**Product:** a robotic cleaner for commercial swimming pools, working under water on a cable from the poolside.

**Who needs it and why**
- Hotels, schools and clubs with pools up to 25 m long.
- Their staff have no time to brush and vacuum by hand. One person should be able to launch, recover and empty the machine.

**What it must do**
- Clean the floor, the walls and the waterline, in controlled lanes.
- Travel at about 15 m/min on the floor.
- Pump and filter 17 m³ of water an hour.
- Keep the dirt inside when it stops or is lifted out.
- Let the user empty the filter without tools.

**Limits**
- Water depth 0.4 to 5 m.
- At most 14 kg, dry and without its cable.
- Stored size at most 600 mm long, 520 mm wide and 320 mm high.
- One person pulls it out of the pool by hand while it is still full of water.

**Must work with**
- The existing poolside supply: 29.8 V DC, 6 A at most, with a key and a timer.
- 30 m of cable between supply and machine. The cable must not drag on the floor or wind itself up.

**Environment and safety**
- Chlorinated water, sun on the deck, daily use.
- Electrical parts sealed to IP68.
- A child's finger (8.6 mm probe) must not reach the pump's rotor.

**Business**
- 6,000 machines a year.
- Middle of the commercial price range: cost matters, but a leak or a stranded machine costs us more than a dearer part.
- Processes and suppliers are open.

---

**What the brief turns into**

- Speed: 15 m/min is 0.25 m/s.
- Flow: 17 m³/h is 4.7 kg of water a second.
- Depth: 5 m is 0.5 bar on everything sealed.
- Lift-out: I budget 12 kg for the machine (118 N) and about 17.5 kg of trapped water (172 N). The handle must carry 290 N.
- Filter door: 0.25 m of water on 0.328 × 0.232 m gives about 185 N.

**1. Tracks that also drive the brushes**

The machine must scrub and climb, so the scrubbing brushes are also its end rollers. They lie 165 mm ahead of and behind the middle, 45 mm above the floor. The drive shaft is 130 mm up, so its axis is 186 mm from a brush axis. With gears of the pulleys' 39 mm pitch radius, 108 mm would remain to be bridged by wet idlers, and the middle of the machine would have no grip. A toothed track bridges the gap and grips along the floor.

The track is a TPU moulding, 23 mm wide, toothed inside and lugged outside. Two acetal rollers press on its back to wrap it round the drive pulley. It has no cords and no tensioner: it is moulded short and stretches 0.9 % going on.

**2. One gearmotor a side**

One motor for both tracks saves about 1 kg, but then something else has to steer. Two motors steer by speed difference, and a gyroscope holds the lane.

- Speed: 61 rpm × 2π × 0.039 m = 14.9 m/min.
- Need: water drag is only about 0.5 × 1000 × 1.3 × 0.118 m² × 0.25² ≈ 5 N. Grip sets the upper bound. Standing dry, 118 N × 0.8 = 94 N, or 47 N a side. At the 47.5 mm radius of the brush rings that is 2.2 N m.
- Supply: 3.5 N m rated, 6 N m peak. The rest covers hub friction and bending fins.
- Support: 3.5 N m pulls 90 N at the track. The pulley overhangs, so an HDPE bush in the hull carries its hub close to the track.

**3. One dry box for everything electrical**

Three separate motor cans and an electronics can need 14 seals: shaft, cable and closure on each motor, then four cables and a lid. One box needs eight: shaft and wall at each motor, one cable socket and one lid.

The box is PP-GF30 with 3.2 mm walls. Its 3 mm gasket sits in a 2.3 mm groove, a squeeze of 23 %. A 0.5 bar leak test pushes on 253 × 91 mm with 1,150 N, or 82 N on each of 14 screws.

Each motor wears a brass nose that holds two pressure seals, passes the wall on an O-ring and takes one nut. The noses also carry heat into the water.

**4. Stacking within 320 mm**

The pump motor stands upright in the middle, with the gearmotors lying at either side of it. Putting the 60 mm gearmotors under the pump motor would raise the machine from 287 to 347 mm.

**5. An upward jet holds it on the wall**

A radial pump would throw the water sideways. An axial impeller, 65 mm across in PA6-GF30, blows straight out of the top. The grille leaves about 2,400 mm² open, so the water leaves at 2 m/s and pushes back with 4.7 × 2 ≈ 9 N.

Foam floats low in the hull leave about 6 N of weight under water (estimate). Their couple on a wall is about 0.9 N m; over 165 mm that asks for 5.5 N. PVA foam rings on the brushes grow to about 95 mm when stretched on, stand proud of fins and tracks, and grip wet tile.

Without the bars at its inlet, the pump needs 0.21 N m at full flow, from a motor rated at 0.25 N m.

Between the motor box and the dome's duct the impeller's inlet is 20 mm high all round, and with the filter out a child's hand can reach it from below. So 26 bars, moulded on the duct, reach down to the box, at most 7 mm apart. They start at the dome's roof as ribs, 3.2 mm thick, and taper all the way down, so that the dome draws straight off its core; the grille covers their sink marks. Stubs on the box stand between their free ends, so that a finger can spread two bars to 7.7 mm at most. The bars leave about 3,000 mm² open, more than the grille.

**6. A bag that comes out from below**

A top door would have to carry the pump duct, and the user would reset its 1.7 mm gap to the impeller at every emptying. So the filter hangs on a bottom lid. The felt bag has two lobes, one each side of the motor box, held up by wire hoops. Two finger latches hold the lid, and rubber flaps shut the intakes when the flow stops. Four flapped vents, each with six 10 mm holes, drain the hull.

**7. A handle that floats**

The handle has foam in its corners and swings on both side plates. It keeps the top upward in the water and is the grip for lifting. With the pull in the middle, each pivot takes 145 N. An acetal eye passes it to both shells through a web of about 3.1 × 9.4 mm, at 5 MPa.

The pivots slide 40 mm either way, in five notches. Set oppositely, they turn the handle 11.7°. On a wall the handle lies along the body; its grip then stands 52 mm to one side, which puts the floats' lift off centre.

**8. Power through 30 m of cable**

Cores of 1.5 mm² have 0.7 Ω there and back. Cleaning takes 4 A, so 29.8 − 2.8 = 27 V arrives. At rated track torque the total is 3 + 2 × 1.3 = 5.6 A, under the supply's 6 A. A full bag takes the pump to 3.5 A and the total to 6.1 A; the board then slows the pump. A 14 mm closed-cell jacket is meant to float the cable, and a swivel lets out its twist. A clamp on the motor box holds a collar on the cable, so the plug takes no pull.

**How it is made at 6,000 a year**

- Hull, dome, side plates and handle: injection-moulded ASA, for sun and chlorine. The hull's tool has four slides; the dome and plates draw straight.
- Bottom lid: moulded ABS. Motor guard and bag frame: moulded PP.
- Pulleys, rollers, sliders, latches and brush hubs: moulded acetal, which runs wet.
- Seal housings: brass forgings, turned and milled.
- Brush tubes: sawn PVC pipe. Axles: sawn 316 bar, tapped.
- Brush sleeves: moulded TPE. Bumpers, flaps and gasket: EPDM.
- Bought: motors, shaft seals, O-rings, socket, cable, swivel and screws.

**Assembly and service**

1. Screw a seal housing to each motor and press in its two greased seals.
2. Fit socket, board and desiccant in the box, then the motors. Plug in their leads last, from the open side.
3. Close the box, test it at 0.5 bar and fit the impeller.
4. Screw box, guard and hull floats into the hull, and pull in the bumpers.
5. Build the brushes and centre supports on their axles, and screw the supports to the hull.
6. Fit pulleys, rollers and tracks, then the side plates from outside.
7. Lead in, plug and clamp the cable.
8. Fit dome, corner pads and handle. Snap in the filter.

Taking off the handle and then a side plate gives access to its track.

**Check against the brief**

- Floor speed: to be tested. At 61 rpm the tracks run at 15 m/min and the rings' surface at 18 m/min; the true speed lies between, and whichever slips will wear; the rings must be resized if they don't last.
- Flow of 17 m³/h: to be tested. A full bag may take all of the pump's 0.25 N m.
- Floor, walls and waterline: to be tested. The jet's 9 N against 5.5 N is a modest margin, and it depends on the trim. To carry 6 N of weight up a wall on the jet alone, the rings also need a friction of 6 / 9 ≈ 0.7. If it slips, the hull floats must be retrimmed.
- Lanes: to be tested.
- Depth 0.4 m: to be tested; 0.11 m of water covers the body, but the raised handle breaks the surface. Depth 5 m and IP68: to be tested at 0.5 bar.
- Mass: not shown yet; 12 kg is a budget, against the limit of 14 kg. The parts must be added up and the machine weighed.
- Stored size: met, 530 × 458 × 290 mm against 600 × 520 × 320 mm, standing on its rings, with the handle folded square and its pivots at their worst notch.
- Lift-out at 290 N: to be tested through the whole handle, with 185 N on the lid. A jerk can double both and drop the machine on someone's feet, so before release the handle must be proved at 2 × 290 = 580 N and the lid at 2 × 185 = 370 N. Draining should take about 16 s (estimate). Until then one person pulls about 30 kg, over the 25 kg reference mass of ISO 11228-1. That stays open: larger vents must drain it as it rises.
- Dirt kept in: to be tested. Emptying without tools: met.
- Supply: to be tested; with a full bag and rated track torque the board must hold 6.1 A down to 6 A.
- Cable: flotation not shown. A metre displaces 154 g; the jacket's 62 g leave 92 g for the 8 mm core, about what it weighs. The jacket must get thicker or lighter; then flotation and untwisting are to be tested.
- Finger probe: met, with the filter in place or out; the grille's gaps are 7.5 mm, and the bars at the impeller's inlet spread to 7.7 mm at most, against the probe's 8.6 mm. The bars cost the pump some pressure: before release the flow, and the pump's torque with a full bag, must be measured with them in place.
- Daily use in chlorine and sun: to be tested. The seal housings' CW617N brass can dezincify, and must become a resistant grade such as CW602N.
- Cost: not costed.

Weak spots still open: the uncorded track may stretch under peak pull, and needs cords if it skips teeth; the foam rings clear the hull by only about 1.5 mm, and must be made smaller if they rub when wet; and the track drivers may reach about 139 °C at rated current (estimate), so they need a heat sink or more copper.

design.py (build123d, millimetres) builds the pieces and their assembly, and ends with product, the parts list, where each made piece names the folder of its shop programs. Its other words: bodies: what moves as one, the first standing still; joins: how the copies of a body hold; joints: a tree, each at 0 in the pose drawn; stops: copies that meet at the end of a range; loops: pins that close a linkage; couples: gears, screws, belts and cables; rolls: how it runs on the floor; springs: their two ends; cables: drawn only; order: each copy with the way it comes from, and how far; show: about six seconds of the product at work; along: threaded on before the wire is fixed; limbs: a latch, tab or flap that bends as part of its piece; carries: the load of its use; yearly: how many are made in a year; spec: the ratings, loads, sizes and flows of such a product; turn: leaves its place by turning; drives: what moves each axis. Part 1 of 3:

FILE: design.py
"""Tracked commercial pool cleaner with a float handle, two drive motors, a pump and a filter bag.

x runs across, y along the travel, z up. The cable leaves on the -x side.
"""

import math
from functools import cache

from build123d import *


WALL = 3
DRAFT, PIN_DRAFT = 1, 0.6
PILOT, CLEAR = 3.3, 4.5  # holes for 4.2 thread-forming screws
PILOT_SMALL, CLEAR_SMALL = 2.3, 3.2  # holes for 2.9 thread-forming screws
BOSS_D = 9
SIDES = (1, -1)
CORNERS = [(1, 1), (-1, 1), (-1, -1), (1, -1)]

# Running gear
BRUSH_Y, BRUSH_R = 165, 45
AXLE_D, AXLE_END, AXLE_THREAD, AXLE_TAP = 10, 196, 5, 17
DRIVE_Z = 130
ROLLER_Y, ROLLER_Z, ROLLER_R = 76, 109, 18
TRACK_X, TRACK_W, TRACK_T = 170, 23, 4
LUG_H, TOOTH_H, PULLEY_TEETH, TRACK_TEETH = 4, 4, 14, 57
TRACK_TIGHT = 1.5  # the loop is this much too short at each pulley, and stretches 0.9 % going on
PITCH_R = BRUSH_R - LUG_H - TRACK_T / 2
TUBE_D, TUBE_WALL, TUBE_X, TUBE_L = 50, 3, 8.5, 158  # 50 mm PVC pipe
KEY_W, KEY_L = 8, 10
FLOOD_R, FLOOD_D = 15, 6  # holes that let the air out of a brush tube
FIN_ROWS, FIN_T, FIN_PITCH, SKIN_T = 12, 2.4, 12.5, 2.5
FIN_R = BRUSH_R + 1.4  # the fins stand proud of the tracks, and bend against the floor
INNER_TEETH, OUTER_TEETH, RING_W, SLEEVE_BORE = 7, 3, 32, 49
RING_D, RING_BORE = 91, 44.5  # a foam ring is drawn unstretched; on its tube it grows to 95 across, proud of fins and tracks, and so grips the wall
SUPPORT_W, SUPPORT_SCREWS, SUPPORT_SEAT = 10, (-16, 16), 126
HUB_D, HUB_X, BUSH_D, COLLAR_X, END_BUSH_D = 17, 145, 22, 167.5, 13

# Hull: rows of height, half width, half length, corner radius and bow of the ends
HULL_X, HULL_Y, HULL_Z, WAIST_Z = 164, 116, 15, 94
HULL_ROWS = [(HULL_Z, HULL_X, HULL_Y, 12, 0), (WAIST_Z, HULL_X, HULL_Y, 12, 0), (136, HULL_X, 141, 26, 3),
             (168, HULL_X, 166, 40, 6), (175, HULL_X, 174, 42, 7), (196, HULL_X, 174, 42, 7)]
HULL_WALLS = [(2.7, 2.7), (3.8, 3.8), (3.2, 3.8), (2.8, 4), (2.7, 3.8), (2.4, 3.2)]  # side and end wall at each row
RIB_COUNT, RIB_PITCH = 8, 32
RIB_ROWS = [(92, 116), (100, 126), (136, 150), (174, 172)]  # height and reach of a rib's edge
SEAM_LOW, SEAM_HIGH = (176, 184), (182, 194)  # the bumper's faces, at the corners and in the middle
STEP_IN, STEP_OUT, BUMPER_END, BUMPER_OUT = 80, 92, 98, 3
SEAM_RIB_IN, SEAM_RIB_W, SEAM_RIB_H, SEAM_RIB_END, SEAM_RIB_PLAY = 0.6, 1.5, 2.5, BUMPER_END + 3, 0.2
NOTCH_X, NOTCH_Y, NOTCH_ROOF = 64, 159, 4
PLATE_SPIGOTS = [(76, 50), (ROLLER_Y, ROLLER_Z), (78, 166)]
EAR_IN, EAR_X, EAR_FOOT = 164.5, 175, 160
MOUNT_X, MOUNT_Y, GUARD_TOP, POST_MIDDLE = 149, 44, 68.5, 80.5
KEEPERS = (-120, -75, -25, 25, 75, 120)
DRAIN_Y, DRAIN_Z, DRAIN_D = 30, 53, 42
TRIM_X, TRIM_Y, TRIM_OUT, TRIM_LOW, TRIM_TOP, TRIM_SCREW, TRIM_SEAT = 145, 115, 149, 116, 205, 133, 150  # floats that leave about 6 N of weight under water
CABLE_Y, CABLE_Z, CABLE_D, GROMMET_D, GROMMET_HEAD = 62, 142, 8, 29, 36  # the holes pass the plug with its ring
JACKET_D, JACKET_END = 14, 176  # the foamed jacket that floats the cable, and where it ends in the grommet's sleeve

# Dome
DOME_Z, DOME_EDGE = 280, 11
DOME_ROWS = [(SEAM_HIGH[0], *HULL_ROWS[-1][1:]), (232, 163, 145, 43, 7), (DOME_Z, 162, 112, 43, 6)]
PANEL_Y, PANEL_LEAN, PANEL_LOW, PANEL_HIGH = 174, 34, 80, 100
LABEL_W, LABEL_H, LABEL_UP = 160, 34, 62
SWELL_R, SWELL_H = 86, 3.5
DUCT_R, DUCT_Z, BLEED_W, BLEED_Z = 34, 228, 9, 273
INLET_BARS, INLET_R, INLET_DEEP, INLET_T, INLET_DRAFT = 26, 36.2, 7, 3.2, 0.5  # bars that keep a child's finger from the impeller when the filter is out; sized at the dome's roof
DOME_SCREW, DOME_SEAT, WELL_D = (118, 37), 222, 9.6
GRILLE_R, GRILLE_H, GRILLE_SCREW, GRILLE_GAP, GRILLE_PITCH = 48.5, 4, 51, 7.5, 9.5
PAD_H, PAD_STUDS, PAD_TREADS, STUD_D = 7, [(134, 40), (124, 78)], (47, 63, 79), 6
PAD_OUTLINE = [(153, 19, 5), (153, 100, 36), (105, 102, 5), (105, 34, 6), (128, 22, 20)]

# Side plates
PLATE_X, LOBE_X, PLATE_RIM, PLATE_EDGE = 201, 205, 165, 10
PLATE_OUTLINE = [(199, 19, 12), (201, 56, 40), (146, 114, 40), (111, 129, 14), (97, 178, 120), (56, 251, 30)]  # y, z, radius
TOWER_LEAN = (220, 186)  # above this height the face curves in, to this x
LOBE_OUTLINE = [(197, 21, 10), (199, 55, 38), (143, 113, 7), (118, 66, 90), (110, 21, 7)]
SLOT_Z, SLOT_H, ANCHOR_TRAVEL, ANCHOR_Y, NOTCH_PITCH = 208, 13, 40, -20, 20
SLOT_L, DIMPLE_Z, GROOVE_ENDS = 120, 115, (32, 190)
EAR_Y = (SLOT_L - SLOT_H) / 2
SLIDER_L, SLIDER_OUT, PEG_D, PEG_LOW, PEG_HIGH = 26, 204, 8, 193, 218.5
PIN_SQUARE, PIN_FOOT, PIN_SEAT, NUT_SEAT, NUT_AF = 8, 199, 222, 194.5, 7
YAW_X = PLATE_X - WALL - 0.2 - PEG_D / 2  # a slider swivels about its peg when the handle is set diagonally
BUTTON_W, BUTTON_BACK, BUTTON_X, BUTTON_TOP, BUTTON_SILL, BUTTON_TRAVEL = 28, 174, 191, 247, 231, 5
COMB_X, COMB_Y, COMB_Z, UPPER_GUIDE, LOWER_GUIDE = 179, 56, 186, (32, 224), (36, 176)
GUIDE_PLACES = [(s * y, z) for y, z in (UPPER_GUIDE, LOWER_GUIDE) for s in SIDES]
SPRING_D, SPRING_WIRE, SPRING_L, SPRING_Y = 7, 0.6, 22, 52
SPRING_X = COMB_X + WALL + SPRING_D / 2 + 0.5

# Handle, measured from its pivot: a float's rows are x, near and far edge, half height and lean
HANDLE_WALL, ARM_IN, ARM_OUT, PIVOT_D, PIVOT_HEAD = 2.8, 213, 229, 12, 15.5  # the arms stand off the side plates, so that the handle can go diagonal
ARM_ROWS = [(0, 12), (60, 17), (140, 23), (236, 22)]
ARM_END = 262
FLOAT_ROWS = [(62, 236, 275, 18, -3), (100, 206, 276, 34, 0), (140, 179, 277, 45, 2), (180, 159, 278, 51, 3), (224, 146, 278, 53, 4)]
FLOAT_SECTION = [(0, 0), (0.05, 0.36), (0.28, 0.72), (0.58, 0.95), (0.8, 1), (0.91, 0.86), (0.98, 0.4), (1, 0)]
GRIP_Y, GRIP_W, GRIP_H = 257, 32, 15
DENT, DENT_Z = [(128, 228), (190, 232), (190, 190)], 35
VENT_X, VENT_D = 110, 4  # air holes in the seam
FLOAT_SCREW, ARM_SCREW = (176, 216), ((ARM_IN + ARM_OUT) / 2, 46)
EYE_D, EYE_OUT, EYE_TAIL, EYE_WEB, EYE_EAR = 18, 225.7, 30, 3.2, 9.5

# Motor box
BOX_X, BOX_Y, BOX_TOP, BOX_WALL, BOX_DRAFT = 126, 45, 204, 3.2, 0.6
FLANGE_X, FLANGE_Y, FLANGE_T, BOX_LID_T, CROSS_RIB_H = 141, 58, 4, 4.2, 8
RIBBED_SCREWS = (-110, -55, 0, 55, 110)
LID_SCREWS = [(x, s * 52.5) for x in RIBBED_SCREWS for s in SIDES] + [(i * 135, j * 37) for i, j in CORNERS]
GASKET_X, GASKET_Y, GASKET_W, GASKET_H, GROOVE_W, GROOVE_H = 126.5, 45.5, 2.6, 3, 4.2, 2.3
SEAT_D, SEAT_HOLE, SEAL_W = 22, 19, 6  # for pressure lip seals of 22 mm, and the motors' pilots
HOUSING_T, HOUSING_L, HOUSING_DRAFT, NECK_D, NECK_PITCH, THREAD_START, NECK_AF, NECK_NUT_H = 5, 22, 3, 32, 1.5, 7.5, 36, 4  # M32 x 1.5
SEAT_FLOOR = HOUSING_L - 2 * SEAL_W - 0.5
O_RING_D, O_RING_CORD, O_GROOVE_W, O_GROOVE_H = 36, 2, 2.7, 1.5
SCREW_HOLE, SINK_D, SINK_BELOW = 4.3, 9.3, 0.15  # for ISO 10642 M4
PAD_X, PAD_Y, GEAR_TOP = 121.5, 22.4, 161
GEAR_X, GEAR_SQUARE, GEAR_L, GEAR_SHAFT, SHAFT_SQUARE, SHAFT_END = PAD_X - HOUSING_T, 60, 78, 10, 7.5, 157
GEAR_BOLT = 70 / 2 * math.sqrt(0.5)  # the flanges of all three motors: 4 x M4 on PCD 70
PUMP_Z, PUMP_D, PUMP_L, PUMP_SHAFT, PUMP_FLAT = BOX_TOP - BOX_WALL - HOUSING_T, 68, 84, 8, 3
DRIVE_PLUG, PUMP_PLUG, PLUG_L, PLUG_IN = (15, 4.8), (8.5, 7), 12, 7
PLUG_GRIP = 0.04  # by which a socket is narrower than its plug
DRIVE_PLUG_AT, PUMP_PLUG_AT = (-31.4, 12 - GEAR_L), (22, -PUMP_L - 7)  # from the shaft, and from the flange
IMPELLER_Z, IMPELLER_R, IMPELLER_H, BLADES, BLADE_SWEEP, BLADE_RISE, BLADE_T = 230, 32.5, 20, 3, 96, 11, 2.4
SOCKET_AT, SOCKET_D, PLUG_RING_D, PLUG_TOP = (84, 20), 20, 28, 238
BOARD_X, BOARD_Z, BOARD_L, BOARD_W, BOARD_T, BOARD_HOLES = -77, 192, 78, 72, 1.6, (34, 31)
POUCH_AT, POUCH, POUCH_LOW = (80, -12), (56, 18, 20), 163
CLAMP_AT, CLAMP_Z, CLAMP_REACH, CLAMP_W, CLAMP_T, CLAMP_GAP = (-96, 20), 216, 11.5, 12, 3, 7
STOP_D, STOP_L = 13, 10
GUARD_X, GUARD_Y, GUARD_T, GUARD_HIGH = 122, 61.5, 2.5, 178
GUARD_RIB_Y, GUARD_LEDGES, GUARD_PLAY = 13, (-117, -81, -27, 27, 81, 117), 0.3

# Bottom lid and bag
LID_X, LID_Y, LID_R, LID_PLAY, RIM_X, RIM_Y, RIM_TOP = 164, 116, 10, 0.9, 136, 103, 52
LID_RIBS_X, LID_RIBS_Y, LID_RIB_TOP = range(-120, 121, 40), (-65, -25, 25, 65), 42
INTAKE_X, INTAKE_Y, INTAKE_L, INTAKE_W, INTAKE_TOP = 30, 54, 130, 24, 32
FLAP_T, FLAP_GRIP, FLAP_SCREWS, FLAP_BACK, FLAP_HOLE = 2, 1.7, (-50, 0, 50), 22, 6
FLAP_X, FLAP_NEAR, FLAP_FAR = INTAKE_L / 2 + 4, -FLAP_BACK - 8, INTAKE_W / 2 + 4
LATCH_X, LATCH_W, LATCH_LOW, LATCH_TOP, LATCH_TRAVEL, LATCH_SCREW, LATCH_LUG, SILL_Z = 101, 24, 18.5, 32, 6, 147.5, 108, 21.5
LATCH_FRONT, TONGUE_TIP, TONGUE_W, TONGUE_Z = 160, 165, 20, SILL_Z + 0.7
BAG_T, BAG_HEM, BAG_TOP, SADDLE_Y, SADDLE_Z, SADDLE_R = 1.5, 36, 196, 64, 63.5, 4
FRAME_T, FRAME_TOP, FRAME_GRIP, HOOK_X, HOOK_W, HOOK_Z, HOOK_BARB = 2.4, 49, 0.3, 60, 14, 28, 0.7
FRAME_X, FRAME_Y = RIM_X + BAG_T - FRAME_GRIP, RIM_Y + BAG_T - FRAME_GRIP  # inside of the bag's frame
HOOP_D, HOOP_X, HOOP_R, HOOP_FOOT = 4, 124, 20, 19
HOOP_Y = (RIM_Y + SADDLE_Y + BAG_T) / 2

SWIVEL_AT, SWIVEL_D, SWIVEL_L = (-250, 230), 36, 110
SUPPLY_PLUG_AT, SUPPLY_PLUG_D = (-345, 150), 32


def lean(height, degrees=DRAFT):
    return abs(height) * math.tan(math.radians(degrees))


def plan(half_x, half_y, radius, bow=0):
    """A rounded rectangle whose two ends may bow outward."""
    y = half_y - bow
    end = lambda s: Edge.make_three_point_arc((s * half_x, s * y), (0, s * half_y), (-s * half_x, s * y)) if bow else Edge.make_line((s * half_x, s * y), (-s * half_x, s * y))
    face = Face(Wire([Edge.make_line((half_x, -y), (half_x, y)), end(1), Edge.make_line((-half_x, y), (-half_x, -y)), end(-1)]))
    return face.fillet_2d(radius, face.vertices())


def stacked(rows, ruled=True):
    """A solid through plans, each at its height."""
    return Solid.make_loft([Pos(0, 0, z) * plan(*sizes).outer_wire() for z, *sizes in rows], ruled)


def tub(half_x, half_y, radius, z0, z1, draft=DRAFT):
    """A rounded block of this size at z0, which narrows toward z1."""
    less = lean(z1 - z0, draft)
    return stacked(sorted([(z0, half_x, half_y, radius), (z1, half_x - less, half_y - less, max(radius - less, 0.3))]))


def peg(d, z0, z1, draft=DRAFT):
    """A boss or core pin, d across at its free end z0, which thickens toward z1."""
    ends = sorted([(z0, d / 2), (z1, d / 2 + lean(z1 - z0, draft))])
    base = Plane.XY.offset(ends[0][0])
    return Solid.make_cone(ends[0][1], ends[1][1], abs(z1 - z0), base) if draft else Solid.make_cylinder(d / 2, abs(z1 - z0), base)


def pilot(d, floor, mouth):
    """The cored hole of a thread-forming screw, tapered just enough to leave its pin."""
    return peg(d + 0.1 - 2 * lean(mouth - floor, PIN_DRAFT), floor, mouth, PIN_DRAFT)


def outline(points):
    """A face through corners (u, v) or (u, v, radius)."""
    face = Face(Wire.make_polygon([p[:2] for p in points]))
    for u, v, *radius in points:
        if radius and radius[0]:
            face = face.fillet_2d(radius[0], [face.vertices().sort_by_distance((u, v, 0))[0]])
    return face if face.normal_at().Z > 0 else -face


def both_ways(points):
    return points + [(-p[0], *p[1:]) for p in reversed(points)]


def turned(points):
    """A solid of revolution about z through (radius, z)."""
    return Solid.revolve(Plane.XZ * outline(points), 360, Axis.Z)


def ring(outer, bore, z0, z1):
    with BuildPart() as part:
        with BuildSketch(Plane.XY.offset(z0)):
            Circle(outer / 2)
            Circle(bore / 2, mode=Mode.SUBTRACT)
        extrude(amount=z1 - z0)
    return part.part


def slab(face, z0, z1, draft=0):
    """A face raised from z0 to z1, narrowing on its way."""
    face = Pos(0, 0, z0) * face
    if not draft:
        return Solid.extrude(face, (0, 0, z1 - z0))
    return Solid.extrude_taper(face if z1 > z0 else -face, (0, 0, z1 - z0), draft)


def block(x0, x1, y0, y1, z0, z1, draft=0):
    """A box of this size at z0, which narrows toward z1."""
    less = lean(z1 - z0, draft)
    rim = lambda z, d: Wire.make_polygon([(x0 + d, y0 + d, z), (x1 - d, y0 + d, z), (x1 - d, y1 - d, z), (x0 + d, y1 - d, z)])
    if draft:
        return Solid.make_loft([rim(z0, 0), rim(z1, less)], True)
    return Solid.make_box(x1 - x0, y1 - y0, abs(z1 - z0), Plane((x0, y0, min(z0, z1))))


def shrunk(face, by):
    return Face(face.outer_wire().offset_2d(-by, Kind.INTERSECTION)) if by else face


ACROSS = Plane.YZ.location  # a sketch in (y, z) whose third direction is x
TURNS = [Rot(0, 0, 0), Rot(0, 0, 180)]
FLANKS = [turn * ACROSS for turn in TURNS]


def seam_prism(levels, to):
    """All between the stepped seam and the height `to`."""
    steps = both_ways([(STEP_IN, levels[1]), (STEP_OUT, levels[0]), (200, levels[0]), (200, to)])
    return Solid.extrude(Plane.XZ.offset(200) * outline(steps), (0, 400, 0))


def seam_rib(grown=0):
    """A rib on the rim of an end wall, or the bumper's groove for it: it keeps the pump from drawing the bumper in."""
    x, y, r, bow = HULL_ROWS[-1][1:]
    within = lambda inset: slab(plan(x - inset, y - inset - 0.5, r - inset, bow), 170, 200)
    over = seam_prism([z + SEAM_RIB_H + grown for z in SEAM_LOW], 220)
    return within(SEAM_RIB_IN - grown).cut(within(SEAM_RIB_IN + SEAM_RIB_W + grown), over, block(-200, 200, -200, SEAM_RIB_END - grown, 100, 220))


def hull_inside(z):
    """How far the inside of the hull's side wall lies from the middle."""
    walls = [(row[0], wall[0]) for row, wall in zip(HULL_ROWS, HULL_WALLS)]
    (z0, w0), (z1, w1) = next(pair for pair in zip(walls, walls[1:]) if z <= pair[1][0])
    return HULL_X - w0 - (w1 - w0) * (z - z0) / (z1 - z0)


def hull_form(share=0):
    """The hull's outside, or with share = 1 the room in it."""
    return stacked([(z, x - share * side, y - share * end, r - share * side, bow) for (z, x, y, r, bow), (side, end) in zip(HULL_ROWS, HULL_WALLS)])


def hull_rib(x):
    back = HULL_ROWS[-1][4] * (x / HULL_X) ** 2
    return Solid.make_loft([Wire.make_polygon([(x - 1.9, y - back - 14, z), (x + 1.9, y - back - 14, z), (x + 1.1, y - back, z), (x - 1.1, y - back, z)]) for z, y in RIB_ROWS], True)


def stud_notch(grown=0):
    """The pocket under the bumper from which one of its studs is pulled home."""
    near, half = NOTCH_Y - 5.5 - grown, 5.2 + grown
    rim = lambda z, d: Wire.make_polygon([(-half - d, near - d, z), (half + d, near - d, z), (half + d + 0.6, 180, z), (-half - d - 0.6, 180, z)])
    return Solid.make_loft([rim(130, 0.9), rim(SEAM_LOW[1] + 2 if grown else SEAM_LOW[1] - NOTCH_ROOF, 0)], True)


def lid_rebate():
    """The room of the bottom lid, and the lead-in above its ledge."""
    top = HULL_Z + WALL
    step = HULL_X - hull_inside(top)
    lead_in = stacked([(z, HULL_X - step + out, HULL_Y - step + out, HULL_ROWS[0][3] - step + out) for z, out in ((top, 0.6), (top + 1.2, -0.2))])
    return tub(LID_X + LID_PLAY, LID_Y + LID_PLAY, LID_R + LID_PLAY, HULL_Z, top).fuse(lead_in)


def inside_ears():
    """What lies inboard of the ears, above the seam: the dome's room."""
    seam = SEAM_HIGH[0]
    return Solid.extrude(Plane.XZ.offset(100) * outline(both_ways([(EAR_IN, seam), (EAR_IN + lean(40, PIN_DRAFT), seam + 40)])), (0, 200, 0))


def hull_ear():
    """A channel that rises beside the dome to the end of the anchor's slot; drawn in (y, z) and raised along x."""
    seam = SEAM_HIGH[0]
    ear = slab(outline(both_ways([(7.5, EAR_FOOT), (7.5, seam), (4.3, SLOT_Z + 4.6, 4.2)])), HULL_X - 1, EAR_X, DRAFT)
    hollow = slab(outline(both_ways([(5.2, EAR_FOOT - 5), (5.2, seam), (2.8, SLOT_Z - 4.5, 2)])), EAR_X, EAR_IN + 2.8, DRAFT)
    run_out = Solid.extrude(Plane.YZ.offset(-10) * outline([(EAR_FOOT - 1, EAR_IN + 0.5), (seam, EAR_X), (EAR_FOOT - 1, EAR_X)]), (20, 0, 0))
    coring = slab(outline(both_ways([(5, EAR_FOOT - 5), (5, seam - 4)])), EAR_X, HULL_X, DRAFT)
    return ear.cut(hollow, coring, run_out, Pos(0, SLOT_Z) * pilot(PILOT, HULL_X - 1, EAR_X))


@cache
def make_hull():
    notches = [turn * Pos(s * NOTCH_X, 0) for turn in TURNS for s in SIDES]
    skirt = LID_PLAY + 2.6
    with BuildPart() as hull:
        add(hull_form())
        add([turn * hull_rib((k - (RIB_COUNT - 1) / 2) * RIB_PITCH) for turn in TURNS for k in range(RIB_COUNT)])
        # A skirt round the bottom lid
        add(stacked([(z, LID_X + out, LID_Y + out, LID_R + out) for z, out in ((HULL_Z, skirt), (HULL_Z + 5, skirt), (HULL_Z + 8.5, -1.5))]))
        add(hull_form(1).cut(*[at * stud_notch(WALL) for at in notches]), mode=Mode.SUBTRACT)
        add([lid_rebate(), *[at * stud_notch() for at in notches]], mode=Mode.SUBTRACT)
        add(seam_prism(SEAM_LOW, 220).cut(block(-210, 210, 0.5 - BUMPER_END, BUMPER_END - 0.5, 100, SEAM_HIGH[0]), *[turn * seam_rib() for turn in TURNS]), mode=Mode.SUBTRACT)
        add([at * Pos(0, NOTCH_Y) * peg(STUD_D, 178, 186, 0) for at in notches], mode=Mode.SUBTRACT)
        # Posts for the motor box and its guard, and for the floats
        posts = [turn * Pos(MOUNT_X, s * MOUNT_Y) for turn in TURNS for s in SIDES]
        post = peg(BOSS_D, GUARD_TOP, WAIST_Z).fuse(block(0, HULL_X - MOUNT_X - 1.5, -1.9, 1.9, WAIST_Z, GUARD_TOP, DRAFT))
        add([at * post.cut(pilot(PILOT, POST_MIDDLE, GUARD_TOP), pilot(PILOT, POST_MIDDLE, WAIST_Z)) for at in posts])
        trim = Pos(0, TRIM_SCREW)
        post = (trim * peg(BOSS_D - 0.4, TRIM_SEAT, 110, PIN_DRAFT) & hull_form(0.5)) - (trim * pilot(PILOT, 120, TRIM_SEAT) & hull_form(1))
        add([turn * post for turn in TURNS])
        # Ribs that stand over the bag's frame and keep the flow from lifting it off
        add([turn * block(x - 1.4, x + 1.4, RIM_Y + BAG_T, HULL_Y - 1.5, WAIST_Z, FRAME_TOP + 0.3, PIN_DRAFT) for turn in TURNS for x in KEEPERS])
        # Collars for the drive bush and the side plate's spigots, pins for the guide rollers, and ears for the side plate's screws
        spigots = [Pos(s * y, z) for y, z in PLATE_SPIGOTS for s in SIDES]
        pin = turned([(0, HULL_X - 1), (9.6, HULL_X - 1), (9.5, TRACK_X - 0.5), (8.4, TRACK_X - 0.5), (8.15, TRACK_X + TRACK_W), (7.6, TRACK_X + TRACK_W + 0.6), (0, TRACK_X + TRACK_W + 0.6)])
        collars = [at * (pin if at.position.Y == ROLLER_Z else peg(14.6, TRACK_X - 1, HULL_X - 1)) for at in spigots]
        collars.append(Pos(0, DRIVE_Z) * peg(BUSH_D + 6, COLLAR_X, HULL_X - 1))
        add([side * collar for side in FLANKS for collar in collars])
        add([(side * Pos(s * EAR_Y, 0) * hull_ear()).cut(inside_ears()) for side in FLANKS for s in SIDES])
        # Their holes, the drain vents and the latch window
        through = lambda d, draft=0: peg(d, HULL_X - 5, HULL_X + 1, draft)
        holes = [at * peg(BOSS_D + 0.4, HULL_X, PLATE_X, 1.2) for at in spigots]
        holes.append(Pos(0, DRIVE_Z) * peg(BUSH_D, HULL_X - 5, TRACK_X, 0).fuse(block(-2.2, 2.2, 0, BUSH_D, COLLAR_X - 2.5, TRACK_X)))
        vent = [through(STUD_D), *[Rot(0, 0, 60 * k) * Pos(12.5, 0) * through(10, DRAFT) for k in range(6)]]
        holes += [Pos(s * DRAIN_Y, DRAIN_Z) * hole for s in SIDES for hole in vent]
        holes.append(block(-LATCH_W / 2, LATCH_W / 2, SILL_Z - 0.1, LATCH_TOP + 0.6, HULL_X + 4, HULL_X - 5, DRAFT))
        add([side * hole for side in FLANKS for hole in holes], mode=Mode.SUBTRACT)
        # Bosses for the centre supports, and the cable's hole
        ends = [turn * Pos(0, 0, BRUSH_R + z) * Rot(-90, 0, 0) for turn in TURNS for z in SUPPORT_SCREWS]
        add([at * peg(BOSS_D - 0.4, SUPPORT_SEAT, HULL_Y - 1) for at in ends])
        add([*[at * pilot(PILOT, HULL_Y - 0.8, SUPPORT_SEAT) for at in ends], FLANKS[1] * Pos(-CABLE_Y, CABLE_Z) * through(GROMMET_D)], mode=Mode.SUBTRACT)
    return hull.part


@cache
def make_hull_float():
    """It lies low in the hull's flare, so that its lift has little leverage on a wall."""
    with BuildPart() as foam:
        with BuildSketch(Plane.XY.offset(TRIM_LOW)):
            add(outline(both_ways([(TRIM_X, TRIM_Y, 3), (TRIM_X, TRIM_OUT, 16)])))
        extrude(amount=TRIM_TOP - TRIM_LOW)
        add(block(-200, 200, 0, 200, WAIST_Z, SEAM_HIGH[0]).cut(hull_form(1)), mode=Mode.SUBTRACT)
        add([Pos(0, TRIM_SCREW) * hole for hole in (peg(17, TRIM_SEAT, TRIM_TOP), peg(BOSS_D + 0.2, TRIM_SEAT, TRIM_LOW))], mode=Mode.SUBTRACT)
    return foam.part


def panel_reach(z):
    return PANEL_Y - lean(z - SEAM_HIGH[1], PANEL_LEAN) * math.copysign(1, z - SEAM_HIGH[1])


@cache
def dome_form(inset=0):
    """The dome's outside, or what lies `inset` within it."""
    slant, low, top = inset / math.cos(math.radians(PANEL_LEAN)), SEAM_HIGH[0], DOME_Z - inset
    rows = [(z, x - inset, y - slant, r - inset, bow) for z, x, y, r, bow in DOME_ROWS]
    rows[-1] = (top, rows[-1][1], rows[-1][2] + lean(inset, PANEL_LEAN), *rows[-1][3:])
    facets = lambda z, x: Wire.make_polygon([(i * u, j * v, z) for i, j in CORNERS for u, v in [(x + 24, panel_reach(z) - 22 - slant), (x - 5, panel_reach(z) + 4 - slant)][::i * j]])
    with BuildPart() as form:
        add(stacked(rows, ruled=False))
        fillet(form.faces().sort_by(Axis.Z)[-1].edges(), DOME_EDGE - inset)
        panel = ACROSS * slab(outline(both_ways([(panel_reach(low) - slant, low), (panel_reach(top - 0.6) - slant, top - 0.6, 22 - inset)])), -140, 140)
        add(panel & Solid.make_loft([facets(low, PANEL_LOW), facets(DOME_Z, PANEL_HIGH)], True))
        add(turned([(61 + inset / 3, top - 1), (SWELL_R + 4 - inset / 3, top - 1), (70 - inset / 6, top + SWELL_H), (64 + inset / 3, top + SWELL_H)]))
    return form.part


def air_bleeds():
    """Two notches in the top of the duct, under the grille's rim: they let the air out of the dome as it sinks."""
    return [turn * block(-BLEED_W / 2, BLEED_W / 2, DUCT_R - 2, DUCT_R + WALL + 5, DOME_Z + 1, BLEED_Z, 3) for turn in TURNS]


def dome_screws():
    return [Pos(i * DOME_SCREW[0], j * DOME_SCREW[1]) for i, j in CORNERS]


@cache
def make_dome():
    roof = DOME_Z - WALL
    with BuildPart() as dome:
        add(dome_form())
        add(dome_form(WALL), mode=Mode.SUBTRACT)
        add(seam_prism(SEAM_HIGH, 100), mode=Mode.SUBTRACT)
        # Shallow fields for the name labels
        for turn in TURNS:
            with BuildSketch(turn * Pos(0, PANEL_Y, SEAM_HIGH[1]) * Rot(PANEL_LEAN - 90, 0, 0)):
                with Locations((0, -LABEL_UP)):
                    RectangleRounded(LABEL_W, LABEL_H, 3)
            extrude(amount=-0.5, taper=60, mode=Mode.SUBTRACT)
        # Pump duct with its lead-in, its air bleeds and the grille's screw bosses
        ear = peg(7, roof - 11, roof + 1).fuse(block(DUCT_R + 2 - GRILLE_SCREW, 0, -1.1, 1.1, roof + 1, roof - 11, DRAFT))
        add([peg(2 * (DUCT_R + WALL), DUCT_Z - 4, roof + 1), *[turn * Pos(GRILLE_SCREW, 0) * ear for turn in TURNS]])
        # Bars round the impeller's inlet: ribs from the roof down the duct, and on to the motor box, so that they draw with the core
        bar = block(INLET_R, INLET_R + INLET_DEEP, -INLET_T / 2, INLET_T / 2, roof + 1, BOX_TOP + 0.6, INLET_DRAFT)
        add([Rot(0, 0, 360 * k / INLET_BARS) * bar for k in range(INLET_BARS)])
        pilots = [turn * Pos(GRILLE_SCREW, 0) * pilot(PILOT_SMALL, roof - 8.5, DOME_Z) for turn in TURNS]
        studs = [Pos(i * x, j * y) * peg(STUD_D, roof - 1, DOME_Z + 1, 0) for i, j in CORNERS for x, y in PAD_STUDS]
        bore = turned([(0, DUCT_Z - 4), (DUCT_R + 2, DUCT_Z - 4), (DUCT_R, DUCT_Z), (DUCT_R + lean(DOME_Z - DUCT_Z), DOME_Z), (0, DOME_Z)])
        add([bore, *air_bleeds(), *pilots, *studs], mode=Mode.SUBTRACT)
        # Screw wells under the corner pads; their cups fit the motor box's posts, and so centre the duct on the impeller
        cup = turned([(0, DOME_SEAT - 6), (5.8, DOME_SEAT - 6), (4.55, DOME_SEAT - 4), (4.45, DOME_SEAT), (0, DOME_SEAT)])
        add([at * peg(WELL_D + 4.4, DOME_SEAT - 6, roof + 1, PIN_DRAFT) for at in dome_screws()])
        add([at * hole for at in dome_screws() for hole in (cup, peg(CLEAR, DOME_SEAT, DOME_SEAT + WALL, 0), peg(WELL_D, DOME_SEAT + WALL, DOME_Z + 1, PIN_DRAFT))], mode=Mode.SUBTRACT)
        # Ribs that keep its sides flush with the hull's
        edge, seam = hull_inside(SEAM_HIGH[0]) - 0.6, SEAM_HIGH[0]
        rib = (Pos(0, 50) * block(edge - 7, HULL_X + 2, -1.8, 1.8, DOME_Z, seam, PIN_DRAFT) & dome_form(WALL / 2)) + block(edge - 5.9, edge, 49.3, 50.7, seam, seam - 5, 2)
        add([turn * part for turn in TURNS for part in (rib, rib.mirror(Plane.XZ))])
    return dome.part


def barbed_stud(grip, d=STUD_D):
    """A soft stud below z = 0 that is pulled through a wall `grip` thick."""
    return turned([(0, 1), (d / 2, 1), (d / 2, -grip), (d / 2 + 0.7, -grip), (d / 2 + 0.7, -grip - 0.6), (d / 2 - 1, -grip - 4), (0, -grip - 4)])


@cache
def make_bumper():
    x, y, r, bow = HULL_ROWS[-1][1:]
    with BuildPart() as bumper:
        add(slab(plan(x + BUMPER_OUT, y + BUMPER_OUT + 1, r + BUMPER_OUT, bow + 1), 170, 200))
        add(slab(plan(x - 6, y - 9, r - 6, bow), 170, 200), mode=Mode.SUBTRACT)
        add([seam_prism(SEAM_LOW, 100), seam_prism(SEAM_HIGH, 220), block(-200, 200, -200, BUMPER_END, 100, 220)], mode=Mode.SUBTRACT)
        # The groove for the hull's rib, and two tabs with studs that hold it on the hull
        add(seam_rib(SEAM_RIB_PLAY), mode=Mode.SUBTRACT)
        tab = slab(outline(both_ways([(6, -6, 5.9), (6, 8)])), 0, 5)
        add([Pos(s * NOTCH_X, NOTCH_Y, SEAM_LOW[1]) * part for s in SIDES for part in (tab, barbed_stud(NOTCH_ROOF))])
    return bumper.part


@cache
def make_corner_pad():
    with BuildPart() as pad:
        add(slab(outline(PAD_OUTLINE), 0, PAD_H, 25))
        # Three tread grooves, each of which ends in a scallop of the inner flank
        with BuildSketch(Plane.YZ.offset(95)):
            with Locations(*[(y, PAD_H + 1.5) for y in PAD_TREADS]):
                Circle(3.2)
        extrude(amount=70, mode=Mode.SUBTRACT)
        add([Pos(PAD_OUTLINE[2][0] - 1, y) * peg(7, 0, PAD_H, 25) for y in PAD_TREADS], mode=Mode.SUBTRACT)
        # Coring and studs
        add(slab(outline([(146, 27, 2), (146, 64, 20), (124, 92, 8), (113, 93, 2), (113, 39, 2)]), 0, 3, 5).cut(*[Pos(x, y) * peg(9, 0, 5, 3) for x, y in PAD_STUDS]), mode=Mode.SUBTRACT)
        add([Pos(x, y) * barbed_stud(WALL) for x, y in PAD_STUDS])
    return pad.part


def make_corner_pad_mirrored():
    with BuildPart() as pad:
        add(make_corner_pad().mirror(Plane.YZ))
    return pad.part


@cache
def make_outlet_grille():
    with BuildPart() as grille:
        with BuildSketch():
            Circle(GRILLE_R)
            SlotCenterToCenter(2 * GRILLE_SCREW - 12, 30)
        extrude(amount=GRILLE_H, taper=10)
        # Three rings of openings, too narrow for a child's finger
        with BuildSketch() as gaps:
            for k in range(3):
                Circle(DUCT_R - k * GRILLE_PITCH)
                Circle(DUCT_R - k * GRILLE_PITCH - GRILLE_GAP, mode=Mode.SUBTRACT)
            with PolarLocations(0, 4, 22.5, 180):
                Rectangle(2 * GRILLE_R, 2.5, mode=Mode.SUBTRACT)
        extrude(gaps.sketch, amount=GRILLE_H, taper=2, mode=Mode.SUBTRACT)
        with Locations(*[(s * GRILLE_SCREW, 0, GRILLE_H) for s in SIDES]):
            CounterBoreHole(CLEAR_SMALL / 2, 3.3, 1.8)
    return grille.part


def plate_face():
    return outline(both_ways(PLATE_OUTLINE))


@cache
def plate_form(inset=0):
    """A side plate's outside, or what lies `inset` within it; drawn in (y, z) and raised along x."""
    with BuildPart() as form:
        add(slab(shrunk(plate_face(), inset), PLATE_RIM, PLATE_X - inset, DRAFT))
        (start, to), top = TOWER_LEAN, PLATE_OUTLINE[-1][1]
        with BuildSketch(Plane.YZ):
            with BuildLine():
                arc = TangentArc((start, PLATE_X - inset), (top + 2, to - inset * 1.4), tangent=(1, 0))
                Polyline(arc @ 1, (top + 2, LOBE_X), (start, LOBE_X), arc @ 0)
            make_face()
        extrude(amount=120, both=True, mode=Mode.SUBTRACT)
        face = form.faces().filter_by(lambda f: f.normal_at().Z > 0.5)
        fillet([e for f in face for e in f.edges() if abs(e.center().Y - start) > 0.01 or abs(e.center().X) > 1], PLATE_EDGE - inset)
        with BuildPart(mode=Mode.PRIVATE) as lobe:
            add(slab(shrunk(outline(LOBE_OUTLINE), inset), PLATE_X - 9, LOBE_X - inset, 2))
            fillet(lobe.faces().sort_by(Axis.Z)[-1].edges(), 5 - inset)
        add([lobe.part, lobe.part.mirror(Plane.YZ)])
    return form.part


def track_room():
    """What the side plate's rim leaves open for the track and the brushes."""
    top = 2 * BRUSH_R + 3
    return block(-240, 240, -20, top + 1.5, PLATE_RIM - 1, TRACK_X + TRACK_W + 1, 3)


def button_notch():
    return Pos(0, BUTTON_SILL + 20) * tub(BUTTON_W / 2 + 1, 20, 2, PLATE_X + 1, BUTTON_BACK - 1)


def slot_well():
    """The way from an end of the anchor's slot down to the seat of a side plate screw."""
    seat, inside = EAR_X + WALL, PLATE_X - WALL
    return turned([(0, seat), (SLOT_H / 2 - lean(inside - seat), seat), (SLOT_H / 2, inside), (SLOT_H / 2, PLATE_X), (0, PLATE_X)])


@cache
def make_side_plate():
    inside, root, rib_tip = PLATE_X - WALL, PLATE_X - 1, TRACK_X + TRACK_W + 1
    spigots, guides = [Pos(s * y, z) for y, z in PLATE_SPIGOTS for s in SIDES], [Pos(*at) for at in GUIDE_PLACES]
    axles, pockets = ([Pos(s * y, z) for s in SIDES] for y, z in ((BRUSH_Y, BRUSH_R), (SPRING_Y, COMB_Z - SPRING_L)))
    with BuildPart() as plate:
        add(plate_form())
        add([plate_form(WALL), track_room()], mode=Mode.SUBTRACT)
        # Hollow spigots that carry the hull's weight, thrust rings for the rollers and ribs that keep the track on
        rings = [Pos(s * ROLLER_Y, ROLLER_Z) * peg(23, rib_tip, root).cut(peg(18, inside, TRACK_X)) for s in SIDES]
        ribs = [block(-reach, reach, z - 1, z + 1, root, rib_tip, DRAFT) for reach, z in ((104, 34), (104, 86), (34, DRIVE_Z + PITCH_R))]
        add([*[at * peg(BOSS_D, HULL_X, root, 0.6) for at in spigots], *rings, *ribs])
        add([at * peg(4, inside - 1, HULL_X, PIN_DRAFT) for at in spigots], mode=Mode.SUBTRACT)
        # Axle sockets, each with a notch for its bush's lug and a sunk screw hole
        socket = turned([(0, AXLE_END), (END_BUSH_D / 2, AXLE_END), (END_BUSH_D / 2, AXLE_END - 3), (9, AXLE_END - 3), (9.2, LOBE_X - 1), (0, LOBE_X - 1)])
        add([at * socket.cut(block(-2.2, 2.2, 0, 12, AXLE_END - 4, AXLE_END)) for at in axles])
        add([at * peg(10.4, AXLE_END + WALL, LOBE_X + 1).fuse(peg(AXLE_THREAD + 0.5, AXLE_END - 1, LOBE_X, 0)) for at in axles], mode=Mode.SUBTRACT)
        # A screw seat on half a tube behind each end of the anchor's slot
        ends = [Pos(0, SLOT_Z) * turn * Pos(EAR_Y, 0) for turn in TURNS]
        bracket = (peg(SLOT_H + 4.2, EAR_X, root) & block(0, SLOT_H, -SLOT_H, SLOT_H, root, EAR_X, DRAFT)).fuse(peg(SLOT_H - 2, EAR_X, EAR_X + WALL))
        add([at * bracket for at in ends])
        add([at * hole for at in ends for hole in (slot_well(), peg(CLEAR, EAR_X, EAR_X + WALL, 0))], mode=Mode.SUBTRACT)
        # Slot of the handle's anchor, notch of its button, a round dimple, and a fine groove down the middle
        low, high = GROOVE_ENDS
        add(block(-1, 1, low, high, PLATE_X + 0.1, PLATE_X - 0.5, 45), mode=Mode.SUBTRACT)
        with BuildSketch(Plane.XY.offset(inside), mode=Mode.PRIVATE) as slot:
            with Locations((0, SLOT_Z)):
                SlotOverall(SLOT_L, SLOT_H)
        add([Solid.extrude(slot.sketch.face(), (0, 0, WALL)), button_notch(), Pos(0, DIMPLE_Z) * peg(19, PLATE_X - 0.6, PLATE_X + 1, 45)], mode=Mode.SUBTRACT)
        # Guides and spring pockets of the button
        guide = peg(8, COMB_X + WALL + 0.2, root - 1, 0.6).fuse(peg(6, COMB_X - 0.2, COMB_X + WALL + 1, 0))
        half = SPRING_D / 2 + 0.6
        pocket = slab(outline(both_ways([(half + 2.4, -2.4), (half + 2.4, 16), (half, 16), (half, 0)])), root, COMB_X + WALL + 0.3, 0.6)
        add([at * guide for at in guides] + [at * pocket.fuse(block(-1, 1, -1, 15, root, SPRING_X + half, 0.6)) for at in pockets])
        add([Pos(s * (COMB_Y + 1.5), COMB_Z) * block(-1.4, 1.4, -7.5, 8, root, inside - 6, PIN_DRAFT) for s in SIDES])
        add([at * pilot(PILOT_SMALL, inside - 2, COMB_X - 1) for at in guides], mode=Mode.SUBTRACT)
    return plate.part


@cache
def make_cable_side_plate():
    with BuildPart() as plate:
        add(make_side_plate())
        with Locations((-CABLE_Y, CABLE_Z, PLATE_X)):
            Hole(GROMMET_D / 2, WALL + 1)
    return plate.part


def float_section(x, near, far, high, tilt):
    """Half a float across the handle: blunt at the far end, running out toward the arm."""
    spot = lambda u, v: Vector(x - lean(v * high, tilt), near + u * (far - near), v * high)
    way = lambda s: Vector(-s * lean(1, tilt), 0.09, s)
    curve = Edge.make_spline([spot(*p) for p in FLOAT_SECTION], [way(1) * high, way(-1) * high], parameters=[0, 0.36, 1, 1.75, 2.3, 2.62, 3.1, 3.5], scale=False)
    return Wire([curve, Edge.make_line(spot(1, 0), spot(0, 0))])


def float_body(inset):
    rows = [(x, near + inset * 1.25, far - inset, high - inset * 1.05, tilt) for x, near, far, high, tilt in FLOAT_ROWS]
    rows[0], rows[-1] = (rows[0][0] + inset, *rows[0][1:]), (rows[-1][0] - inset, *rows[-1][1:])
    body = Solid.make_loft([float_section(*row) for row in rows])
    body = body.fillet(6 - inset, [body.faces().filter_by(GeomType.PLANE).sort_by(Axis.X)[-1].edges().sort_by(SortBy.LENGTH)[-1]])
    return body.cut(slab(shrunk(outline([(*p, 7) for p in DENT]), -inset * 0.65), DENT_Z - inset, 62, -25))


@cache
def handle_form(inset=0):
    """The outside of half the handle, or what lies `inset` within it."""
    nose = ARM_ROWS[0][1] - inset
    with BuildPart() as arm:
        with BuildSketch(Plane.YZ.offset(ARM_IN - 1)):
            with BuildLine():
                top = Spline(*[(y, z - inset) for y, z in ARM_ROWS], tangents=[(1, 0.06), (1, -0.05)])
                JernArc(top @ 0, -(top % 0), nose, 80)
                tail = TangentArc(top @ 1, (ARM_END - inset, 0), tangent=top % 1)
                heel = edges().sort_by(Axis.X)[0].vertices().sort_by(Axis.X)[0]
                Polyline(tail @ 1, (heel.X - 0.1, 0), (heel.X, heel.Y))
            make_face()
        extrude(amount=ARM_OUT - ARM_IN + 2)
        add(block(ARM_IN + inset, ARM_OUT - inset, -30, 300, 0, 40, 2), mode=Mode.INTERSECT)
        fillet([e for e in arm.edges() if e.center().Z > 0.01 and e.bounding_box().size.X < 2], 4 - inset)
    with BuildPart() as form:
        half = float_body(inset).fuse(arm.part)
        grip = outline(both_ways([(GRIP_W / 2 - inset, 0), (GRIP_W / 2 - inset - 1, GRIP_H - inset, 8 - inset)]))
        add([half, half.mirror(Plane.YZ), Pos(0, GRIP_Y) * ACROSS * slab(grip, -80, 80)])
    return form.part


def handle_openings():
    """The holes for the pivot's eye and head, and the air holes, half of each in either shell."""
    vents = [Pos(s * VENT_X, 0) * Rot(-90, 0, 0) * peg(VENT_D, GRIP_Y, GRIP_Y + GRIP_W, 0) for s in SIDES]
    eyes = [Pos(0, -0.2) * side * peg(EYE_D + 0.6, ARM_IN - 1, EYE_OUT + 0.2, 0) for side in FLANKS]  # clear of the nose, which carries no load
    return eyes + [side * peg(PIVOT_HEAD + 0.3, ARM_SCREW[0], ARM_OUT + 1, 0) for side in FLANKS] + vents


@cache
def make_handle_shell():
    """One moulding serves for both halves: it takes screw heads on one side and threads on the other."""
    with BuildPart() as shell:
        add(handle_form())
        add(handle_form(HANDLE_WALL), mode=Mode.SUBTRACT)
        # Grooves along the grip
        with BuildSketch(Plane.YZ):
            with Locations(*[(GRIP_Y + y, GRIP_H + 2) for y in (-5.5, 5.5)]):
                Circle(3.2)
        extrude(amount=FLOAT_ROWS[0][0] - 2, both=True, mode=Mode.SUBTRACT)
        # Cross ribs that the eyes pull on, and screw bosses
        rib = block(ARM_IN, ARM_OUT, EYE_TAIL - 2.8, EYE_TAIL, 15, EYE_WEB / 2 + 0.15, PIN_DRAFT) & handle_form(HANDLE_WALL / 2)
        add([rib, rib.mirror(Plane.YZ)])
        for (x, y), top, thread, clear, head, well in ((FLOAT_SCREW, DENT_Z - 1, PILOT, CLEAR, 9, 13), (ARM_SCREW, 14, PILOT_SMALL, CLEAR_SMALL, 6.2, 11.4)):
            add([Pos(x, y) * peg(head, 0, top), Pos(-x, y) * peg(well, 0, top)])
            add([Pos(x, y) * pilot(thread, top - 2, 0), Pos(-x, y) * peg(clear, 0, 4, 0), Pos(-x, y) * peg(head, WALL, top + 6)], mode=Mode.SUBTRACT)
        add(handle_openings(), mode=Mode.SUBTRACT)
    return shell.part


@cache
def make_handle_eye():
    """A closed eye in the end of an arm: it takes the lift from the pin to both shells, past their seam. Drawn in (y, z) and raised along x."""
    web = EYE_WEB / 2
    tail = [(EYE_D / 2 - 2, web), (EYE_TAIL, web), (EYE_TAIL, EYE_EAR), (EYE_TAIL + EYE_WEB, EYE_EAR)]
    with BuildPart() as eye:
        add(peg(EYE_D - 0.3, ARM_IN, EYE_OUT, PIN_DRAFT))
        add(slab(outline(tail + [(u, -v) for u, v in reversed(tail)]), EYE_OUT, ARM_IN + HANDLE_WALL + 0.5, PIN_DRAFT))
        add(turned([(0, ARM_IN), (PIVOT_D / 2 + 0.08, ARM_IN), (PIVOT_D / 2 + 0.2, EYE_OUT - 0.5), (PIVOT_D / 2 + 0.6, EYE_OUT), (0, EYE_OUT)]), mode=Mode.SUBTRACT)
    return eye.part


@cache
def make_float():
    with BuildPart() as foam:
        add(float_body(HANDLE_WALL + 0.4))
        add(block(FLOAT_ROWS[0][0] + 20, ARM_IN - 4, 100, 300, 0, DENT_Z - HANDLE_WALL - 0.8, 2), mode=Mode.INTERSECT)
        add(Pos(*FLOAT_SCREW) * peg(14, 0, 60, 1.5), mode=Mode.SUBTRACT)
        mirror(about=Plane.XY)
    return foam.part


# The track's middle line runs clockwise over the drive pulley, under a roller and round both brush pulleys: y, z, radius
ROLLER_WRAP = -(ROLLER_R + LUG_H + TRACK_T / 2)
TRACK_WHEELS = [(0, DRIVE_Z - TRACK_TIGHT, PITCH_R), (ROLLER_Y, ROLLER_Z, ROLLER_WRAP), (BRUSH_Y - TRACK_TIGHT, BRUSH_R, PITCH_R),
                (TRACK_TIGHT - BRUSH_Y, BRUSH_R, PITCH_R), (-ROLLER_Y, ROLLER_Z, ROLLER_WRAP)]


def track_edges(out=0):
    """Arcs and straights of the track, `out` outside its middle line, starting on top of the drive pulley."""
    normals = []
    for (y0, z0, r0), (y1, z1, r1) in zip(TRACK_WHEELS, TRACK_WHEELS[1:] + TRACK_WHEELS[:1]):
        normals.append(math.atan2(z1 - z0, y1 - y0) + math.acos((r0 - r1) / math.hypot(y1 - y0, z1 - z0)))
    spot = lambda wheel, a: Vector(wheel[0] + (wheel[2] + out) * math.cos(a), wheel[1] + (wheel[2] + out) * math.sin(a))
    wheels, turns, found = TRACK_WHEELS + TRACK_WHEELS[:1], [math.pi / 2, *normals, math.pi / 2], []
    for k, wheel in enumerate(wheels):
        a, b = turns[k], turns[k + 1]
        found.append(Edge.make_tangent_arc(spot(wheel, a), (math.sin(a), -math.cos(a), 0), spot(wheel, b)))
        if k < len(TRACK_WHEELS):
            found.append(Edge.make_line(spot(wheel, b), spot(wheels[k + 1], b)))
    return found


@cache
def track_teeth():
    """The place of each tooth, with its y pointing outward."""
    line, places, run = track_edges(), [], 0
    pitch = sum(e.length for e in line) / TRACK_TEETH
    for e in line:
        while (s := len(places) * pitch - run) < e.length - 1e-6:
            way = e % (s / e.length)
            places.append(Pos(e @ (s / e.length)) * Rot(0, 0, math.degrees(math.atan2(way.Y, way.X))))
        run += e.length
    return places


def brush_clock(y):
    """The turn at which a brush pulley's groove takes the track's foremost tooth."""
    tooth = max(track_teeth(), key=lambda at: at.position.X * y).position
    return math.degrees(math.atan2(tooth.Y - BRUSH_R, tooth.X - y))


def tooth(play=0):
    tip = -TRACK_T / 2 - TOOTH_H - play
    return outline([(-2 - play, tip), (2 + play, tip), (3.6 + play, -1), (-3.6 - play, -1)])


@cache
def make_track():
    band = lambda out: Face(Wire(track_edges(out)))
    tip = TRACK_T / 2 + LUG_H
    with BuildPart() as track:
        with BuildSketch():
            add(band(TRACK_T / 2))
            add(band(-TRACK_T / 2), mode=Mode.SUBTRACT)
            with Locations(*track_teeth()):
                add(tooth())
                add(outline([(-4.6, 1), (4.6, 1), (3, tip - 0.1), (-3, tip - 0.1)]))
        extrude(amount=TRACK_W, dir=(0, 0, 1))
    return track.part


def toothed_rim():
    """The rim that both kinds of pulley share, cored out behind each tooth; it stands on z = 0."""
    crown = PITCH_R - TRACK_T / 2
    groove = slab(Rot(0, 0, -90) * Pos(0, PITCH_R) * tooth(0.4), 0, TRACK_W, -0.6)
    core = Rot(0, 0, 180 / PULLEY_TEETH) * block(28, crown - 2.8, -2.1, 2.1, TRACK_W, 0, 0.6)
    rim = turned([(crown - TOOTH_H - 3.3, 0), (crown, 0), (crown - 0.25, TRACK_W), (crown - TOOTH_H - 3.05, TRACK_W)])
    return rim.cut(*[Rot(0, 0, 360 * k / PULLEY_TEETH) * gap for k in range(PULLEY_TEETH) for gap in (groove, core)])


def spokes(inner, outer, z0, z1, count):
    return [Rot(0, 0, 360 * k / count) * block(inner, outer, -1.2, 1.2, z0, z1, 0.8) for k in range(count)]


def tube_spigot(z0, z1):
    """Enters a brush tube, with a twin key for its notch."""
    bore, way = TUBE_D / 2 - TUBE_WALL - 0.2, math.copysign(1, z1 - z0)
    ring = turned([(bore - 2.9, z0), (bore, z0), (bore - 0.2, z1 - way), (bore - 0.9, z1), (bore - 2.6, z1)])
    return ring.fuse(*[block(bore - 1, TUBE_D / 2 - 0.3, y - 0.9, y + 0.9, z0, z0 + way * (KEY_L - KEY_W / 2), 0.6) for y in (1 - KEY_W / 2, KEY_W / 2 - 1)])

def flood_holes(z0, z1, count):
    return [Rot(0, 0, 360 * (k + 0.5) / count) * Pos(FLOOD_R, 0) * peg(FLOOD_D, z0, z1) for k in range(count)]


@cache
def make_brush_pulley():
    back = TUBE_X + TUBE_L - TRACK_X
    with BuildPart() as pulley:
        add([toothed_rim(), peg(2 * PITCH_R + 4, 0, back), tube_spigot(back, back - 18)])
        add([peg(15.5, TRACK_W - 3, 0, 0.6), *spokes(7, PITCH_R - TOOTH_H - 4.2, 0, 14, PULLEY_TEETH // 2)])
        add([peg(AXLE_D + 0.2, back - 1, TRACK_W, 0.55), *flood_holes(back, 0, PULLEY_TEETH // 2)], mode=Mode.SUBTRACT)
    return pulley.part


def flat_bore(d, flat, count, floor, mouth):
    """A hole for a shaft with `count` flats, each `flat` from its axis; it fits at its floor and opens toward its mouth."""
    flats = [Rot(0, 0, 360 * k / count) * block(flat + 0.05, d, -d, d, floor, mouth, PIN_DRAFT) for k in range(count)]
    return peg(d + 0.1, floor, mouth, PIN_DRAFT).cut(*flats)


@cache
def make_drive_pulley():
    end, floor = HUB_X - TRACK_X, SHAFT_END - TRACK_X
    with BuildPart() as pulley:
        add([toothed_rim(), peg(2 * (PITCH_R - TOOTH_H) - 6, 3, 0, 0), peg(HUB_D - 0.5, end, 0, 0.6), peg(HUB_D - 1.2, 16, 0, 0.6)])
        add(spokes(7, PITCH_R - TOOTH_H - 4.2, 1, 14, PULLEY_TEETH // 2))
        add([flat_bore(GEAR_SHAFT, SHAFT_SQUARE / 2, 4, floor, end), peg(4.3, floor, 0, 0), peg(10, floor + 3, 17, 0.6)], mode=Mode.SUBTRACT)
    return pulley.part


def lugged_bush(bore, outside, flange, length):
    """A plain bush below z = 0, its flange above, and a lug that keeps it from turning."""
    less = lean(length, PIN_DRAFT)
    with BuildPart() as bush:
        add(turned([(bore / 2, 2), (flange / 2, 2), (flange / 2, 0), (outside / 2, 0), (outside / 2 - less, 0.5 - length), (outside / 2 - 0.6, -length), (bore / 2 + less, -length), (bore / 2, 0)]))
        add(block(-2, 2, outside / 2 - 1, flange / 2 - 0.5, 0, -2.2))
    return bush.part


@cache
def make_drive_bush():
    return lugged_bush(HUB_D + 0.3, BUSH_D - 0.3, BUSH_D + 6, 6)


@cache
def make_end_bush():
    return lugged_bush(AXLE_D + 0.2, END_BUSH_D - 0.2, END_BUSH_D + 6, 3)


@cache
def make_guide_roller():
    half = (TRACK_W + 0.6) / 2
    with BuildPart() as roller:
        add(turned([(8.7, -half), (11.2, -half), (11.4, -1.3), (ROLLER_R - 2.9, -1.3), (ROLLER_R - 2.7, -half), (ROLLER_R - 0.15, -half), (ROLLER_R, 0),
                    (ROLLER_R - 0.15, half), (ROLLER_R - 2.7, half), (ROLLER_R - 2.9, 1.3), (11.4, 1.3), (11.2, half), (8.7, half), (8.55, 0)]))
    return roller.part


@cache
def make_brush_tube():
    with BuildPart() as tube:
        with BuildSketch():
            Circle(TUBE_D / 2)
            Circle(TUBE_D / 2 - TUBE_WALL, mode=Mode.SUBTRACT)
        extrude(amount=TUBE_L)
        with BuildSketch(Plane.YZ):
            with Locations((0, 0), (0, TUBE_L)):
                SlotOverall(2 * KEY_L, KEY_W, rotation=90)
        extrude(amount=TUBE_D, mode=Mode.SUBTRACT)
    return tube.part


@cache
def make_tube_plug():
    with BuildPart() as plug:
        add([peg(TUBE_D + 6, -2.8, 0), tube_spigot(0, 16), peg(15.5, 16, 0, 0.6), *spokes(7, TUBE_D / 2 - 5, 0, 11, 4)])
        add([peg(AXLE_D + 0.2, -3, 17, 0.55), *flood_holes(-2.8, 0, 4)], mode=Mode.SUBTRACT)
    return plug.part


def brush_skin(teeth):
    """A soft sleeve with rows of notched fins, which thin toward their tips; a small cross fin braces each tooth."""
    base, notch, long = TUBE_D / 2 + SKIN_T, FIN_R - 6.5, teeth * FIN_PITCH
    comb = [(r, k * FIN_PITCH + z) for k in range(teeth) for r, z in ((notch, 1), (FIN_R, 2.2), (FIN_R, FIN_PITCH - 2.2), (notch, FIN_PITCH - 1))]
    ends = lambda z: [(base - 1, z), (notch, z)]
    fin = Solid.extrude(Plane.XZ.offset(FIN_T / 2) * outline([*ends(0), *comb, *ends(long)[::-1]]), (0, FIN_T, 0))
    fin &= slab(outline([(base - 1, -FIN_T / 2), (FIN_R, -FIN_T / 4), (FIN_R, FIN_T / 4), (base - 1, FIN_T / 2)]), 0, long)
    brace = outline([(base - 1.5, -5), (notch + 1, -2.5), (notch + 1, 2.5), (base - 1.5, 5)])
    row = fin.fuse(*[slab(brace, (k + 0.5) * FIN_PITCH - 1, (k + 0.5) * FIN_PITCH + 1) for k in range(teeth)])
    with BuildPart() as skin:
        with BuildSketch():
            Circle(base)
            Circle(SLEEVE_BORE / 2, mode=Mode.SUBTRACT)
        extrude(amount=long)
        with PolarLocations(0, FIN_ROWS, 180 / FIN_ROWS):
            add(row)
    return skin.part


@cache
def make_inner_brush():
    return brush_skin(INNER_TEETH)


@cache
def make_outer_brush():
    return brush_skin(OUTER_TEETH)


@cache
def make_climbing_ring():
    with BuildPart() as ring:
        with BuildSketch():
            Circle(RING_D / 2)
            Circle(RING_BORE / 2, mode=Mode.SUBTRACT)
        extrude(amount=RING_W)
    return ring.part


@cache
def make_brush_axle():
    with BuildPart() as axle:
        Cylinder(AXLE_D / 2, 2 * AXLE_END)
        with Locations(Plane.XY.offset(AXLE_END), -Plane.XY.offset(-AXLE_END)):
            CounterSinkHole(AXLE_THREAD / 2, 3, AXLE_TAP, 90)
    return axle.part


@cache
def make_centre_support():
    """Drawn about the axle; its foot stands on two bosses of the hull's end wall at -x, and its web keys in between them."""
    wall, foot, half, reach = HULL_Y - BRUSH_Y, SUPPORT_SEAT - BRUSH_Y, SUPPORT_W / 2, SUPPORT_SCREWS[1]
    key = reach - BOSS_D / 2 - 0.2
    with BuildPart() as support:
        for s in SIDES:
            add([peg(17, s * half, 0), slab(outline([(wall + 0.5, -key), (foot + WALL, -key), (0, -7), (0, 7), (foot + WALL, key), (wall + 0.5, key)]), 0, s * 1.5)])
            add(block(foot, foot + WALL, -reach - half, reach + half, 0, s * half, 0))
        add([Pos(0, z) * Rot(0, 90, 0) * peg(CLEAR, foot, foot + WALL, 0) for z in SUPPORT_SCREWS], mode=Mode.SUBTRACT)
        Cylinder(AXLE_D / 2 + 0.1, SUPPORT_W, mode=Mode.SUBTRACT)
    return support.part


@cache
def make_drain_flap():
    with BuildPart() as flap:
        add([peg(DRAIN_D, 0, 1.5, 0), barbed_stud(HULL_X - hull_inside(DRAIN_Z) + 0.1)])
    return flap.part


@cache
def make_cable_grommet():
    """Its head lies on the side plate at z = 0; the sleeve leads the cable past the track into the hull."""
    r, bore, long = GROMMET_D / 2, JACKET_D / 2, PLATE_X - hull_inside(CABLE_Z) + 1
    with BuildPart() as grommet:
        add(turned([(bore, 7), (bore + 3, 7), (bore + 5, 4), (GROMMET_HEAD / 2 - 2, 3), (GROMMET_HEAD / 2, 1.2), (GROMMET_HEAD / 2, 0), (r, 0), (r, -WALL), (r + 0.8, -WALL),
                    (r + 0.8, -WALL - 0.8), (r, -WALL - 4), (r, 1.5 - long), (r - 1, -long), (r - 3.5, -long), (r - 4, -6), (bore, -4)]))
    return grommet.part
